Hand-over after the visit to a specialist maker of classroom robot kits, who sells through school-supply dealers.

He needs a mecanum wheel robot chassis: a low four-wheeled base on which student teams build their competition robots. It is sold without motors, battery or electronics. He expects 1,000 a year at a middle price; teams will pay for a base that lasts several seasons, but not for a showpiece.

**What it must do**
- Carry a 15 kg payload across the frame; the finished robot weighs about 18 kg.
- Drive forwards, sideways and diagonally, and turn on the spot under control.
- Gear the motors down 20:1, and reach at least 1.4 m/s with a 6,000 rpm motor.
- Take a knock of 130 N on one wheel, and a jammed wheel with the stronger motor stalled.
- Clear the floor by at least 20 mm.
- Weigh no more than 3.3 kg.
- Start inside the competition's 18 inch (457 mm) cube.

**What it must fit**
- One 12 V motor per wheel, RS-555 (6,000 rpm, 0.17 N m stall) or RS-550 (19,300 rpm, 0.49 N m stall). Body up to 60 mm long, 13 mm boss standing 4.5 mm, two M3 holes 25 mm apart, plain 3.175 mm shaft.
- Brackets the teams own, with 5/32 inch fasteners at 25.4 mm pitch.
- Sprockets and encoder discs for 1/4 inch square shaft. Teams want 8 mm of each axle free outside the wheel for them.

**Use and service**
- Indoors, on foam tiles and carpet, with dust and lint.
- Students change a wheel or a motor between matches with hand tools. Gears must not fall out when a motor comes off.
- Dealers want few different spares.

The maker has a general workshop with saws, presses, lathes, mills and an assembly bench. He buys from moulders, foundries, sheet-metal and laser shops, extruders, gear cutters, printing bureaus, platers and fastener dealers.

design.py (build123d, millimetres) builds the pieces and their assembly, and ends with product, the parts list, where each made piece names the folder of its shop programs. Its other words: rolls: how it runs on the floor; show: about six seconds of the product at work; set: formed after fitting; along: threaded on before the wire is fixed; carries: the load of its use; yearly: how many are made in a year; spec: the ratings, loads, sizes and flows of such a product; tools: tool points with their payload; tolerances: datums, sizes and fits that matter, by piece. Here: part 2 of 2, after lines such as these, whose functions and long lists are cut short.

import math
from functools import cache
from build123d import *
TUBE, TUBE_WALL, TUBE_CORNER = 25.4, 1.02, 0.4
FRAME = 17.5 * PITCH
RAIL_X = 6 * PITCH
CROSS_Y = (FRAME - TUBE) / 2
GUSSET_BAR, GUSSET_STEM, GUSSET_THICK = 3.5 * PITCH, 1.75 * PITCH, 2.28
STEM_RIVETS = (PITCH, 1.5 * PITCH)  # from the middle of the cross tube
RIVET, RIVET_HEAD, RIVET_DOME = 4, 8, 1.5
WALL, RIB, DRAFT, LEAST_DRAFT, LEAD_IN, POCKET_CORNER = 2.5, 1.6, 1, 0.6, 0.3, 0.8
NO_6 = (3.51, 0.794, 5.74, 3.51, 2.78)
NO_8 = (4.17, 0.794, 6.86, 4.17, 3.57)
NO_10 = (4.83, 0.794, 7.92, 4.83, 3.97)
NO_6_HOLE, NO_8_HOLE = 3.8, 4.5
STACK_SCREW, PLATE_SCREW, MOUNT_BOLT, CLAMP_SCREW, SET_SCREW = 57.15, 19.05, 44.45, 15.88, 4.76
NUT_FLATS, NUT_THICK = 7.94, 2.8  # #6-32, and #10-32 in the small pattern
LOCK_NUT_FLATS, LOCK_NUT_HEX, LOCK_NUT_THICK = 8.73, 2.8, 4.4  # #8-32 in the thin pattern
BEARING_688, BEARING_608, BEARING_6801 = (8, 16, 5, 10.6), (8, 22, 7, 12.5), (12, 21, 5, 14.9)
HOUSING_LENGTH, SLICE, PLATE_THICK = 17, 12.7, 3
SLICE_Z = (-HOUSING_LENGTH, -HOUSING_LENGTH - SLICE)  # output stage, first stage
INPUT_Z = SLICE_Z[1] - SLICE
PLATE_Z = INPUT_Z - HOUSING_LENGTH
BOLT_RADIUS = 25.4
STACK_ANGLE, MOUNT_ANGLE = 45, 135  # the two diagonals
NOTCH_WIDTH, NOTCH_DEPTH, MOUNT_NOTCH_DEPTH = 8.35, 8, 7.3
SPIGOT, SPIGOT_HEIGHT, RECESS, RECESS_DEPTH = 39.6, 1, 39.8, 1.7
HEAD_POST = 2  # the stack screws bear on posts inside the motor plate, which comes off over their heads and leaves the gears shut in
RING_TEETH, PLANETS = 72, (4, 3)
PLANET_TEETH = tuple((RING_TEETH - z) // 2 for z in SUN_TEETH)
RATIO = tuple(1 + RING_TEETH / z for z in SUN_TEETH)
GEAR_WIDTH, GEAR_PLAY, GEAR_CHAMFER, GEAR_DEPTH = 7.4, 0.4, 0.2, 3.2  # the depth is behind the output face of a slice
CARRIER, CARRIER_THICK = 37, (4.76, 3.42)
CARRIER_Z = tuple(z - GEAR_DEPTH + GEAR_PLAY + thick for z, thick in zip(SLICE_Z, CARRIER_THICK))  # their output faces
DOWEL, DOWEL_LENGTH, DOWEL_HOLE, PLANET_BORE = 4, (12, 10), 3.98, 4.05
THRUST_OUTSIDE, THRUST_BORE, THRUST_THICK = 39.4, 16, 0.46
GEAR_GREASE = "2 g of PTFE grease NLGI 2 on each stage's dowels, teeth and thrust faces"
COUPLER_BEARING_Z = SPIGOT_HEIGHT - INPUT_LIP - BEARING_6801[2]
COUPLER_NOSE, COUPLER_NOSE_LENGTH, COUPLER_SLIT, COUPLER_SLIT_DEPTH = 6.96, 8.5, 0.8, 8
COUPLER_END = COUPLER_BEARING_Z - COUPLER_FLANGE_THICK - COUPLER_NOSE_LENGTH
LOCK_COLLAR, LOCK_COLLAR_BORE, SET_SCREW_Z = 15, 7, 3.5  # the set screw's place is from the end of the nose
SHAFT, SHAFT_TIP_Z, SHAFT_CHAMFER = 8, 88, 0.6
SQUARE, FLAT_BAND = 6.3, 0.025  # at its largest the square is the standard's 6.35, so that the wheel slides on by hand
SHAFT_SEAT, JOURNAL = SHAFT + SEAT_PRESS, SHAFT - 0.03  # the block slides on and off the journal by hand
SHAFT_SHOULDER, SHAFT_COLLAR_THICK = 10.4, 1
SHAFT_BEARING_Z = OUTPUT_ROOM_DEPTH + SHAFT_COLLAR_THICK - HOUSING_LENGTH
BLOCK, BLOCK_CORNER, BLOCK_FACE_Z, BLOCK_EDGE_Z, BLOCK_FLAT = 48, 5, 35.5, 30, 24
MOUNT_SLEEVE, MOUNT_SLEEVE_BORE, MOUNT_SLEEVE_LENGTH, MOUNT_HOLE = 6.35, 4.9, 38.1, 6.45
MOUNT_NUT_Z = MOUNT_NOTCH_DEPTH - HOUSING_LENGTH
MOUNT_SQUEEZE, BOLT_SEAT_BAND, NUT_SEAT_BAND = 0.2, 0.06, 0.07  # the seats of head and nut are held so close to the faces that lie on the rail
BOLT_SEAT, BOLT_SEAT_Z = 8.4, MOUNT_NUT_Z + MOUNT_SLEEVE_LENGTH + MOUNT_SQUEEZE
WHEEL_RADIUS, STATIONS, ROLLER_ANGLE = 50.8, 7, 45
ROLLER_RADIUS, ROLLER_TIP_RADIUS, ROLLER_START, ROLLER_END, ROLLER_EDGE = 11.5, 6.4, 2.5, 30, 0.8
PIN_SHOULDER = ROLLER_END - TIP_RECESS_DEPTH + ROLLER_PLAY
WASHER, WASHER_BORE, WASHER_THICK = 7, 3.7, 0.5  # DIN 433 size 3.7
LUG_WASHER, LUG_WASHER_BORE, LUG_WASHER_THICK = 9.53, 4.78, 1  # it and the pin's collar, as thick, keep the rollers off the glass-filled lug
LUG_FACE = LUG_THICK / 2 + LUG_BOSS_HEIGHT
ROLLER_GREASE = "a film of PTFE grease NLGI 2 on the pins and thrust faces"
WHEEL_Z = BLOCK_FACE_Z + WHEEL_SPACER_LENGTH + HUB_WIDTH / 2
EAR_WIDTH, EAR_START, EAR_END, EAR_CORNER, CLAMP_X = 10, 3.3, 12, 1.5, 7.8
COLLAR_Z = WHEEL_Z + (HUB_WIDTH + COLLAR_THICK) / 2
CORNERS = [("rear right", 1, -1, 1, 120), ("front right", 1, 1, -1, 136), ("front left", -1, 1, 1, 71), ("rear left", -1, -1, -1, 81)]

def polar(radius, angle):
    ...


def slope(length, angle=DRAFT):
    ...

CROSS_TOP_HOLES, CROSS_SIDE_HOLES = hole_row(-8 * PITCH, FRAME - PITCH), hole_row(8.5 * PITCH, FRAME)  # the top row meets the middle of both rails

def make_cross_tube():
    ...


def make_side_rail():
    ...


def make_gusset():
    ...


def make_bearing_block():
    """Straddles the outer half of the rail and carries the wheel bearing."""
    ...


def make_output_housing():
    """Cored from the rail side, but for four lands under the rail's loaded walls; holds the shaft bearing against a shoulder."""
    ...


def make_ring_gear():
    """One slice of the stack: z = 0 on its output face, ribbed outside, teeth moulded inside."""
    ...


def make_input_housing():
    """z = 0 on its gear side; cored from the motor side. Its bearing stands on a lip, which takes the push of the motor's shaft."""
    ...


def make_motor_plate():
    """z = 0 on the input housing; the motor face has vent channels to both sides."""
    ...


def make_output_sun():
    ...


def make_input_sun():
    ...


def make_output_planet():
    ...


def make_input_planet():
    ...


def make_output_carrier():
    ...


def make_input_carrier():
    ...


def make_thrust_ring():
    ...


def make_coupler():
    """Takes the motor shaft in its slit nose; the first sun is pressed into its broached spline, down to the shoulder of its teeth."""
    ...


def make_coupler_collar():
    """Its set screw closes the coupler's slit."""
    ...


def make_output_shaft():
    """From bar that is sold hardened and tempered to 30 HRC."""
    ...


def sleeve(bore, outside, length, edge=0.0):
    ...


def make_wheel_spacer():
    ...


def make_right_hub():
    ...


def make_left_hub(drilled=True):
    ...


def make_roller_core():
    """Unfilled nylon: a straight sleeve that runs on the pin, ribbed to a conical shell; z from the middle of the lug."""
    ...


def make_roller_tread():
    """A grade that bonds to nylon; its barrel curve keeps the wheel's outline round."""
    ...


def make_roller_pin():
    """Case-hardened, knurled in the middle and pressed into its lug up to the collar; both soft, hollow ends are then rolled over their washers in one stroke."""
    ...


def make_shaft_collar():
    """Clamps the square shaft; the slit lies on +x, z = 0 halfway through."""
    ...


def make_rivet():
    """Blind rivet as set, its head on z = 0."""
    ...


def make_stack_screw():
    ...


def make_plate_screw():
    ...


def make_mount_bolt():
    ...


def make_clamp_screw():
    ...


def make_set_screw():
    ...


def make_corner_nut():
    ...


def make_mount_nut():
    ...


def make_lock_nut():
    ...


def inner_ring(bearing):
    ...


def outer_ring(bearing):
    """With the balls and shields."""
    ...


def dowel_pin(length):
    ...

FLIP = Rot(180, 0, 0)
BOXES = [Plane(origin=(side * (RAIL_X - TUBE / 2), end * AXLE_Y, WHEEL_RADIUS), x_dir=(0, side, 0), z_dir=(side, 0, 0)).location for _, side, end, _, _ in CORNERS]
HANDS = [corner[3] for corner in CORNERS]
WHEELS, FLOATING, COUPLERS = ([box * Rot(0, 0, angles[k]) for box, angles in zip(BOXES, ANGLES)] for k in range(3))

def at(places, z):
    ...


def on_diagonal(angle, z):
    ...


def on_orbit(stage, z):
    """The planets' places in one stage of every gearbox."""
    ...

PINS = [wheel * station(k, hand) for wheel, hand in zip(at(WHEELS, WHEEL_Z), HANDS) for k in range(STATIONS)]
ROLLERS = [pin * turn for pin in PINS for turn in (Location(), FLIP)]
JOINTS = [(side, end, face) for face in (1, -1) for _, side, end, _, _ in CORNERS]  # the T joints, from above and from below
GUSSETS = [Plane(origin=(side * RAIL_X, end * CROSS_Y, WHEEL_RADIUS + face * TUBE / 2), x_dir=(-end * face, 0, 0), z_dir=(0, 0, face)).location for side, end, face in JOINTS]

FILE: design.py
def rivet_places(gusset, side, end, face):
    """Three rivets where the gusset's holes meet the cross tube's row, and two in the rail."""
    row = [-end * x - side * RAIL_X for x in CROSS_TOP_HOLES]
    spots = [(-end * face * x, 0) for x in row if abs(x) < GUSSET_BAR / 2 - RIVET]
    spots = sorted(spots, key=lambda spot: spot[0] * end * face * side)[:3] + [(0, y) for y in STEM_RIVETS]
    return [gusset * Pos(x, y, GUSSET_THICK) for x, y in spots]


RIVETS = [place for gusset, joint in zip(GUSSETS, JOINTS) for place in rivet_places(gusset, *joint)]
COLLARS = at(WHEELS, COLLAR_Z)
EAR_FACE = EAR_WIDTH / 2 - slope(NO_8_HOLE / 2, LEAST_DRAFT)
CLAMP_SCREWS = [collar * Pos(CLAMP_X, -EAR_FACE, 0) * Rot(90, 0, 0) for collar in COLLARS]
LOCK_NUTS = [collar * Pos(CLAMP_X, EAR_FACE, 0) * Rot(-90, 0, 0) * Rot(0, 0, 30) for collar in COLLARS]
SET_SCREWS = [place * Pos(COUPLER_NOSE / 2 + SET_SCREW, 0, INPUT_Z + COUPLER_END + SET_SCREW_Z) * Rot(0, 90, 0) for place in COUPLERS]


def placed(piece, places):
    return [place * piece for place in places]


# ---------------------------------------------------------------- what moves, what is joined, and the order of assembly


def copies(piece, corner, each=1):
    """Names of a piece's copies at one corner."""
    return [f"{piece}-{corner * each + k + 1}" for k in range(each)]


def one(piece, corner):
    return copies(piece, corner)[0]


def hub_name(corner):
    return f"{'Right' if HANDS[corner] > 0 else 'Left'} hub-{HANDS[:corner + 1].count(HANDS[corner])}"


def roller_name(corner, half):
    return f"{CORNERS[corner][0]} roller {half // 2 + 1}{'ab'[half % 2]}"


def way(place, x=0, y=0, z=0):
    return [round(v, 6) for v in (place * Pos(x, y, z)).position - place.position]


def hinge(name, on, place):
    return {"name": name, "type": "hinge", "on": on, "moves": name, "at": [round(v, 4) for v in place.position], "axis": way(place, z=1)}


def put(names, direction=None, travel=20, **more):
    return {"put": names, "from": direction, "travel": travel, **more} if direction else {"put": names}


def frame_work():
    joins = []
    steps = [put(["Cross tube-1"]), put(["Side rail-1", "Side rail-2"], [0, 1, 0]), put(["Cross tube-2"], [0, 1, 0])]
    for k, (side, end, face) in enumerate(JOINTS):
        rivets = copies("Rivet", k, 5)
        tubes = [f"Cross tube-{1 + (end > 0)}"] * 3 + [f"Side rail-{1 + (side > 0)}"] * 2
        joins += [[rivet, other, "stake"] for rivet, tube in zip(rivets, tubes) for other in (tube, one("Gusset", k))]
        steps += [put(copies("Gusset", k), [0, 0, face]), put(rivets, [0, 0, face])]
    return {"frame": ["Cross tube-1"]}, joins, [], [], steps


def gearbox_work(c):
    name, box = CORNERS[c][0], BOXES[c]
    out, inward = way(box, z=1), way(box, z=-1)
    wheel, floating, coupler = f"{name} wheel", f"{name} first carrier", f"{name} coupler"
    rings, thrust = (copies(piece, c, 2) for piece in ("Ring gear", "Thrust ring"))
    dowels = [copies(piece, c, count) for piece, count in zip(("Dowel", "Short dowel"), PLANETS)]
    planets = [copies(f"{stage} planet", c, count) for stage, count in zip(("Output", "Input"), PLANETS)]
    carriers, suns = ([one(f"{stage} {piece}", c) for stage in ("Output", "Input")] for piece in ("carrier", "sun"))
    shaft, output_housing, input_housing = (one(piece, c) for piece in ("Output shaft", "Output housing", "Input housing"))
    shaft_bearing, motor_bearing = ([one(f"{piece} bearing {ring}", c) for ring in ("inner", "outer")] for piece in ("Shaft", "Coupler"))
    output_nuts = list(zip(copies("Corner nut", c, 2) + copies("Mount nut", c, 2), [place for angle in (STACK_ANGLE, MOUNT_ANGLE) for place in on_diagonal(angle, 0)[2 * c:2 * c + 2]]))
    input_nuts = list(zip(copies("Corner nut", c + len(CORNERS), 2), on_diagonal(MOUNT_ANGLE, 0)[2 * c:]))
    bodies = {wheel: [shaft, carriers[0], *dowels[0], shaft_bearing[0]], floating: [carriers[1], suns[0], *dowels[1]],
              coupler: [one("Coupler", c), suns[1], motor_bearing[0], one("Coupler collar", c), one("Set screw", c)]}
    joins = [[shaft, carriers[0]], [suns[0], carriers[1]], [suns[1], one("Coupler", c)], [one("Coupler", c), motor_bearing[0]], [motor_bearing[1], input_housing],
             [shaft_bearing[1], output_housing], [shaft_bearing[0], shaft]]
    joins += [[dowel, carriers[stage]] for stage in (0, 1) for dowel in dowels[stage]]
    joins += [[nut, output_housing] for nut, _ in output_nuts] + [[nut, input_housing] for nut, _ in input_nuts]
    # the first carrier has no bearing: it floats, centred by its teeth
    joints = [hinge(wheel, "frame", box * Pos(0, 0, BLOCK_FACE_Z - BEARING_608[2] / 2)), hinge(floating, "frame", box * Pos(0, 0, CARRIER_Z[1] - CARRIER_THICK[1] / 2)),
              hinge(coupler, "frame", box * Pos(0, 0, INPUT_Z + COUPLER_BEARING_Z + BEARING_6801[2] / 2))]
    couples = []
    for stage, (driven, driving) in enumerate(((wheel, floating), (floating, coupler))):
        for planet_name, place in zip(planets[stage], on_orbit(stage, SLICE_Z[stage] - GEAR_DEPTH - GEAR_WIDTH / 2)[c * PLANETS[stage]:]):
            body = planet_name.lower().replace("-", " ")
            bodies[body] = [planet_name]
            joints.append(hinge(body, driven, place))
            couples.append({"follows": body, "drive": driven, "ratio": -RING_TEETH / PLANET_TEETH[stage], "between": [planet_name, rings[stage]], "planet": True})
        couples.append({"follows": driving, "drive": driven, "ratio": RATIO[stage], "between": [suns[stage], planets[stage][0]], "planet": True})
    groups = [
        {"group": f"{name} output shaft", "steps": [put([carriers[0]]), put(dowels[0], inward), put([shaft], out)]},
        {"group": floating, "steps": [put([carriers[1]]), put(dowels[1], inward), put([suns[0]], out)]},
        {"group": coupler, "steps": [put(copies("Coupler", c)), put([suns[1]], out)]},
        {"group": f"{name} input", "steps": [
            put([input_housing]), *[put([nut], way(place, x=1), 10) for nut, place in input_nuts], put(motor_bearing, inward), put([f"@{coupler}"], inward, 35),
            put(copies("Coupler collar", c), inward), put(copies("Set screw", c), way(SET_SCREWS[c], z=1), 5)]},
        {"group": f"{name} gearbox", "steps": [
            put([output_housing]), *[put([nut], way(place, x=1), 10) for nut, place in output_nuts], put(shaft_bearing, inward), put([f"@{name} output shaft"], inward, 115),
            put([rings[0]], inward), put(planets[0], inward, grease=GEAR_GREASE), put([thrust[0]], inward), put([f"@{floating}"], inward, 25),
            put([rings[1]], inward), put(planets[1], inward, grease=GEAR_GREASE), put([thrust[1]], inward), put([f"@{name} input"], inward),
            put(copies("Stack screw", c, 2), inward, 65), put(copies("Motor plate", c), inward), put(copies("Plate screw", c, 2), inward, 25)]}]
    steps = [*groups, put([f"@{name} gearbox"], inward, 95)]
    return bodies, [[*pair, "press"] for pair in joins], joints, couples, steps


def wheel_work(c):
    name, out, hub = CORNERS[c][0], way(BOXES[c], z=1), hub_name(c)
    wheel, bearing = f"{name} wheel", [one("Wheel bearing inner", c), one("Wheel bearing outer", c)]
    pins, lug_washers, washers = copies("Roller pin", c, STATIONS), copies("Lug washer", c, STATIONS), copies("Roller washer", c, 2 * STATIONS)
    halves = [list(pair) for pair in zip(copies("Roller core", c, 2 * STATIONS), copies("Roller tread", c, 2 * STATIONS))]
    bodies = {wheel: [hub, bearing[0], *pins, *lug_washers, *washers, *(one(piece, c) for piece in ("Wheel spacer", "Shaft collar", "Clamp screw", "Lock nut"))]}
    joins = [[bearing[1], one("Bearing block", c), "press"], [one("Shaft collar", c), one("Output shaft", c), "clamp"]]
    joints, groups, fitting = [], [], [put([hub])]
    for pin, washer, place in zip(pins, lug_washers, PINS[STATIONS * c:]):
        joins.append([pin, hub, "press"])
        fitting += [put([pin], way(place, z=-1), 40), put([washer], way(place, z=1), 30)]
    for k, (half, washer, place) in enumerate(zip(halves, washers, ROLLERS[2 * STATIONS * c:])):
        body, ahead = roller_name(c, k), way(place, z=1)
        bodies[body] = half
        joins += [[half[1], half[0], "overmould"], [pins[k // 2], washer, "stake"]]
        groups.append({"group": body, "steps": [put(half[:1]), put(half[1:], ahead, 30)]})
        joints.append(hinge(body, wheel, place * Pos(0, 0, ROLLER_END / 2)))
        fitting += [put([f"@{body}"], ahead, 32, grease=ROLLER_GREASE), put([washer], ahead, 5)]
    steps = [put(copies("Mount sleeve", c, 2), out, 45), {"group": f"{name} block", "steps": [put(copies("Bearing block", c)), put(bearing, out)]}, put([f"@{name} block"], out, 80),
             put(copies("Mount bolt", c, 2), out, 60), put(copies("Wheel spacer", c), out, 60),
             *groups, {"group": wheel, "steps": fitting}, put([f"@{wheel}"], out, 70), put(copies("Shaft collar", c), out, 30),
             put(copies("Lock nut", c), way(LOCK_NUTS[c], z=1), 6), put(copies("Clamp screw", c), way(CLAMP_SCREWS[c], z=1), 16)]
    return bodies, joins, joints, [], steps


def mechanism():
    whole = {"bodies": {}, "joins": [], "joints": [], "couples": [], "order": []}
    for bodies, *lists in [frame_work(), *(work(c) for c in range(len(CORNERS)) for work in (gearbox_work, wheel_work))]:
        for body, names in bodies.items():
            whole["bodies"].setdefault(body, []).extend(names)
        for key, items in zip(("joins", "joints", "couples", "order"), lists):
            whole[key] += items
    return whole


def drive(distance):
    """The base runs along the floor."""
    return {"roll": distance} | {roller_name(c, k): distance * (-1) ** k for c in range(len(CORNERS)) for k in range(2 * STATIONS)}


def made(name, material, finish, **more):
    return {name: {"folder": name.lower().replace(" ", "_"), "material": material, "finish": finish, **more}}


def mount_seats(z, band):
    """The ring that a mount bolt's head or nut bears on, at both bolts."""
    return [{"at": [round(v, 2) for v in (*polar(BOLT_RADIUS - (MOUNT_HOLE + NUT_FLATS) / 4, MOUNT_ANGLE + turn), z)], "place": band} for turn in (0, 180)]


def threaded(name, size, length, finish, grams, male=True):
    thread = {"male": male, "d": size[0], "pitch": size[1], "from": [0, 0, 0], "to": [0, 0, -length if male else length]}
    return {"bought": name, "material": "steel", "finish": finish, "grams": grams, "threads": [thread]}


if __name__ == "__main__":
    cross_tube, side_rail = make_cross_tube(), make_side_rail()
    assembly = Compound(children=[
        Pos(0, -CROSS_Y, WHEEL_RADIUS) * cross_tube,  # Cross tube-1
        Pos(0, CROSS_Y, WHEEL_RADIUS) * Rot(0, 0, 180) * cross_tube,  # Cross tube-2
        Pos(-RAIL_X, 0, WHEEL_RADIUS) * Rot(0, 0, 90) * side_rail,  # Side rail-1
        Pos(RAIL_X, 0, WHEEL_RADIUS) * Rot(0, 0, 90) * side_rail,  # Side rail-2
        *placed(make_gusset(), GUSSETS),  # Gusset
        *placed(make_rivet(), RIVETS),  # Rivet
        *placed(make_bearing_block(), BOXES),  # Bearing block
        *placed(outer_ring(BEARING_608), at(BOXES, BLOCK_FACE_Z - BEARING_608[2])),  # Wheel bearing outer
        *placed(inner_ring(BEARING_608), at(BOXES, BLOCK_FACE_Z - BEARING_608[2])),  # Wheel bearing inner
        *placed(make_mount_bolt(), on_diagonal(MOUNT_ANGLE, BOLT_SEAT_Z)),  # Mount bolt
        *placed(sleeve(MOUNT_SLEEVE_BORE, MOUNT_SLEEVE, MOUNT_SLEEVE_LENGTH), on_diagonal(MOUNT_ANGLE, MOUNT_NUT_Z)),  # Mount sleeve
        *placed(make_mount_nut(), on_diagonal(MOUNT_ANGLE, MOUNT_NUT_Z - NUT_THICK)),  # Mount nut
        *placed(make_output_housing(), BOXES),  # Output housing
        *placed(make_ring_gear(), [box * Pos(0, 0, z) for box in BOXES for z in SLICE_Z]),  # Ring gear
        *placed(make_input_housing(), at(BOXES, INPUT_Z)),  # Input housing
        *placed(make_motor_plate(), at(BOXES, PLATE_Z)),  # Motor plate
        *placed(make_stack_screw(), [place * FLIP for place in on_diagonal(STACK_ANGLE, PLATE_Z - HEAD_POST)]),  # Stack screw
        *placed(make_plate_screw(), [place * FLIP for place in on_diagonal(MOUNT_ANGLE, PLATE_Z - PLATE_THICK)]),  # Plate screw
        *placed(make_corner_nut(), on_diagonal(STACK_ANGLE, -NOTCH_DEPTH) + on_diagonal(MOUNT_ANGLE, INPUT_Z - NOTCH_DEPTH)),  # Corner nut
        *placed(outer_ring(BEARING_688), at(BOXES, SHAFT_BEARING_Z)),  # Shaft bearing outer
        *placed(inner_ring(BEARING_688), at(BOXES, SHAFT_BEARING_Z)),  # Shaft bearing inner
        *placed(make_output_shaft(), WHEELS),  # Output shaft
        *placed(make_output_carrier(), at(WHEELS, CARRIER_Z[0])),  # Output carrier
        *placed(dowel_pin(DOWEL_LENGTH[0]), on_orbit(0, CARRIER_Z[0])),  # Dowel
        *placed(make_output_planet(), on_orbit(0, SLICE_Z[0] - GEAR_DEPTH - GEAR_WIDTH)),  # Output planet
        *placed(make_output_sun(), at(FLOATING, SLICE_Z[0] - GEAR_DEPTH)),  # Output sun
        *placed(make_input_carrier(), at(FLOATING, CARRIER_Z[1])),  # Input carrier
        *placed(dowel_pin(DOWEL_LENGTH[1]), on_orbit(1, CARRIER_Z[1])),  # Short dowel
        *placed(make_input_planet(), on_orbit(1, SLICE_Z[1] - GEAR_DEPTH - GEAR_WIDTH)),  # Input planet
        *placed(make_input_sun(), at(COUPLERS, SLICE_Z[1] - GEAR_DEPTH)),  # Input sun
        *placed(make_thrust_ring(), [box * Pos(0, 0, z - SLICE + RECESS_DEPTH - THRUST_THICK) for box in BOXES for z in SLICE_Z]),  # Thrust ring
        *placed(make_coupler(), at(COUPLERS, INPUT_Z)),  # Coupler
        *placed(outer_ring(BEARING_6801), at(BOXES, INPUT_Z + COUPLER_BEARING_Z)),  # Coupler bearing outer
        *placed(inner_ring(BEARING_6801), at(BOXES, INPUT_Z + COUPLER_BEARING_Z)),  # Coupler bearing inner
        *placed(make_coupler_collar(), at(COUPLERS, INPUT_Z + COUPLER_END)),  # Coupler collar
        *placed(make_set_screw(), SET_SCREWS),  # Set screw
        *placed(make_wheel_spacer(), at(BOXES, BLOCK_FACE_Z)),  # Wheel spacer
        *placed(make_right_hub(), at([wheel for wheel, hand in zip(WHEELS, HANDS) if hand > 0], WHEEL_Z)),  # Right hub
        *placed(make_left_hub(), at([wheel for wheel, hand in zip(WHEELS, HANDS) if hand < 0], WHEEL_Z)),  # Left hub
        *placed(make_roller_pin(), PINS),  # Roller pin
        *placed(sleeve(LUG_WASHER_BORE, LUG_WASHER, LUG_WASHER_THICK), at(PINS, LUG_FACE)),  # Lug washer
        *placed(sleeve(WASHER_BORE, WASHER, WASHER_THICK), at(ROLLERS, PIN_SHOULDER)),  # Roller washer
        *placed(make_roller_core(), ROLLERS),  # Roller core
        *placed(make_roller_tread(), ROLLERS),  # Roller tread
        *placed(make_shaft_collar(), COLLARS),  # Shaft collar
        *placed(make_clamp_screw(), CLAMP_SCREWS),  # Clamp screw
        *placed(make_lock_nut(), LOCK_NUTS),  # Lock nut
    ])

NYLON, BLACK, GREY, GREEN = "PA6-GF30", "#19181a plastic", "#3d3c40 plastic", "#2b4a36 plastic"
GEAR_STEEL, CUTTING_STEEL = "case-hardening steel 16MnCr5", "free-cutting steel 11SMnPb30"
WHEEL_JOINTS = [f"{corner[0]} wheel" for corner in CORNERS]
MOTOR_STALL, GEAR_EFFICIENCY = 0.49, 0.9  # N m of a 12 V RS-550, the strongest motor that the plate takes; the usual RS-555 gives 0.17
LOWEST = min(range(2 * STATIONS), key=lambda k: (ROLLERS[k] * Pos(0, 0, ROLLER_END / 2)).position.Z)  # the half roller that the first wheel stands on

# The kit is sold without motors, battery or controller, so it has no drives and no cables; each drive train begins at its coupler.
product = {
    "name": "Mecanum wheel robot chassis",
    "yearly": 1000,
    "pieces": {
        **made("Cross tube", "aluminium 6063-T6", "aluminium"),
        **made("Side rail", "aluminium 6063-T6", "aluminium"),
        **made("Gusset", "aluminium 5052-H32", "aluminium"),
        **made("Bearing block", NYLON, BLACK),
        **made("Output housing", NYLON, BLACK),
        **made("Ring gear", NYLON, BLACK),
        **made("Input housing", NYLON, BLACK),
        **made("Motor plate", NYLON, BLACK),
        **made("Output shaft", "alloy steel 42CrMo4", "zinc steel"),
        **made("Output carrier", "structural steel S355", "steel"),
        **made("Input carrier", "structural steel S355", "steel"),
        **made("Output sun", GEAR_STEEL, "steel"),
        **made("Input sun", GEAR_STEEL, "steel"),
        **made("Output planet", GEAR_STEEL, "steel"),
        **made("Input planet", GEAR_STEEL, "steel"),
        **made("Thrust ring", "stainless spring steel 301", "stainless steel"),
        **made("Coupler", CUTTING_STEEL, "blackened steel"),
        **made("Coupler collar", CUTTING_STEEL, "blackened steel", threads=[{"male": False, "d": NO_8[0], "pitch": NO_8[1], "from": [LOCK_COLLAR / 2, 0, SET_SCREW_Z],
                                                                             "to": [LOCK_COLLAR_BORE / 2, 0, SET_SCREW_Z]}]),
        **made("Wheel spacer", "acetal (POM)", BLACK),
        **made("Right hub", NYLON, GREY),
        **made("Left hub", NYLON, GREY),
        **made("Roller pin", "cold-heading steel C10C", "nickel", set=True),
        **made("Roller core", "PA6", GREEN),
        **made("Roller tread", "TPE", GREEN),
        **made("Shaft collar", NYLON, BLACK),
        "Rivet": {"bought": "blind rivet 4 x 8, dome head", "material": "steel", "finish": "zinc steel", "grams": 1.4, "set": True},
        "Mount bolt": threaded("socket cap screw #10-32 x 1-3/4 with nylon locking patch", NO_10, MOUNT_BOLT, "zinc steel", 7),
        "Mount sleeve": {"bought": "round spacer 1/4 x 1-1/2 for a #10 screw, length +-0.05", "material": "steel", "finish": "zinc steel", "grams": 3.8},
        "Mount nut": threaded("hex nut #10-32, small pattern", NO_10, NUT_THICK, "blackened steel", 0.8, male=False),
        "Stack screw": threaded("socket cap screw #6-32 x 2-1/4 with nylon locking patch", NO_6, STACK_SCREW, "blackened steel", 4.4),
        "Plate screw": threaded("socket cap screw #6-32 x 3/4 with nylon locking patch", NO_6, PLATE_SCREW, "blackened steel", 1.8),
        "Corner nut": threaded("hex nut #6-32", NO_6, NUT_THICK, "blackened steel", 0.9, male=False),
        "Set screw": threaded("set screw #8-32 x 3/16 with nylon locking patch", NO_8, SET_SCREW, "blackened steel", 0.4),
        "Clamp screw": threaded("button head screw #8-32 x 5/8", NO_8, CLAMP_SCREW, "zinc steel", 1.9),
        "Lock nut": threaded("nylon-insert nut #8-32, thin pattern", NO_8, LOCK_NUT_THICK, "zinc steel", 1.3, male=False),
        "Wheel bearing outer": {"bought": "BEARING 608"},
        "Wheel bearing inner": {"bought": "BEARING 608"},
        "Shaft bearing outer": {"bought": "BEARING 688"},
        "Shaft bearing inner": {"bought": "BEARING 688"},
        "Coupler bearing outer": {"bought": "BEARING 6801"},
        "Coupler bearing inner": {"bought": "BEARING 6801"},
        "Dowel": {"bought": "hardened dowel pin ISO 8734 4 m6 x 12", "material": "steel", "finish": "steel", "grams": 1.2},
        "Short dowel": {"bought": "hardened dowel pin ISO 8734 4 m6 x 10", "material": "steel", "finish": "steel", "grams": 1},
        "Lug washer": {"bought": "plain washer #8, type B narrow", "material": "steel", "finish": "zinc steel", "grams": 0.42},
        "Roller washer": {"bought": "plain washer DIN 433 3.7", "material": "steel", "finish": "zinc steel", "grams": 0.11},
    },
    **mechanism(),
    "tolerances": {
        "Output shaft": {"datums": [[JOURNAL / 2, 0, TUBE], [(SHAFT + SHAFT_SHOULDER) / 4, 0, SHAFT_BEARING_Z]],
                         "features": [{"at": [x * SQUARE / 2, y * SQUARE / 2, WHEEL_Z], "place": FLAT_BAND} for x, y in ((1, 0), (0, 1), (-1, 0), (0, -1))]},
        "Bearing block": {"features": mount_seats(BOLT_SEAT_Z, BOLT_SEAT_BAND)},
        "Output housing": {"features": mount_seats(MOUNT_NUT_Z, NUT_SEAT_BAND)},
    },
    "rolls": {"along": [0, 1, 0], "wheels": [[joint, *copies("Roller tread", c, 2 * STATIONS)] for c, joint in enumerate(WHEEL_JOINTS)]},
    # it has no tool: the payload is the buyer's mechanism, bolted across both rails
    "tools": [{"on": "Side rail-1", "at": [0, 0, WHEEL_RADIUS + TUBE / 2], "payload_kg": 15}],
    "carries": [{"on": ["Side rail-1", "Side rail-2"], "newtons": 150}],
    "show": [{"move": drive(400), "seconds": 2}, {"move": drive(-200), "seconds": 2.5}, {"move": drive(0), "seconds": 1.5}],
    "spec": {"grams": 2900, "size": [2 * (RAIL_X - TUBE / 2 + SHAFT_TIP_Z), FRAME, 2 * WHEEL_RADIUS],
             "loads": [{"on": f"Roller tread-{LOWEST + 1}", "newtons": 130, "way": [0, 0, 1]}, {"joint": WHEEL_JOINTS[0], "newton_metres": round(MOTOR_STALL * math.prod(RATIO) * GEAR_EFFICIENCY, 1)}]},
}
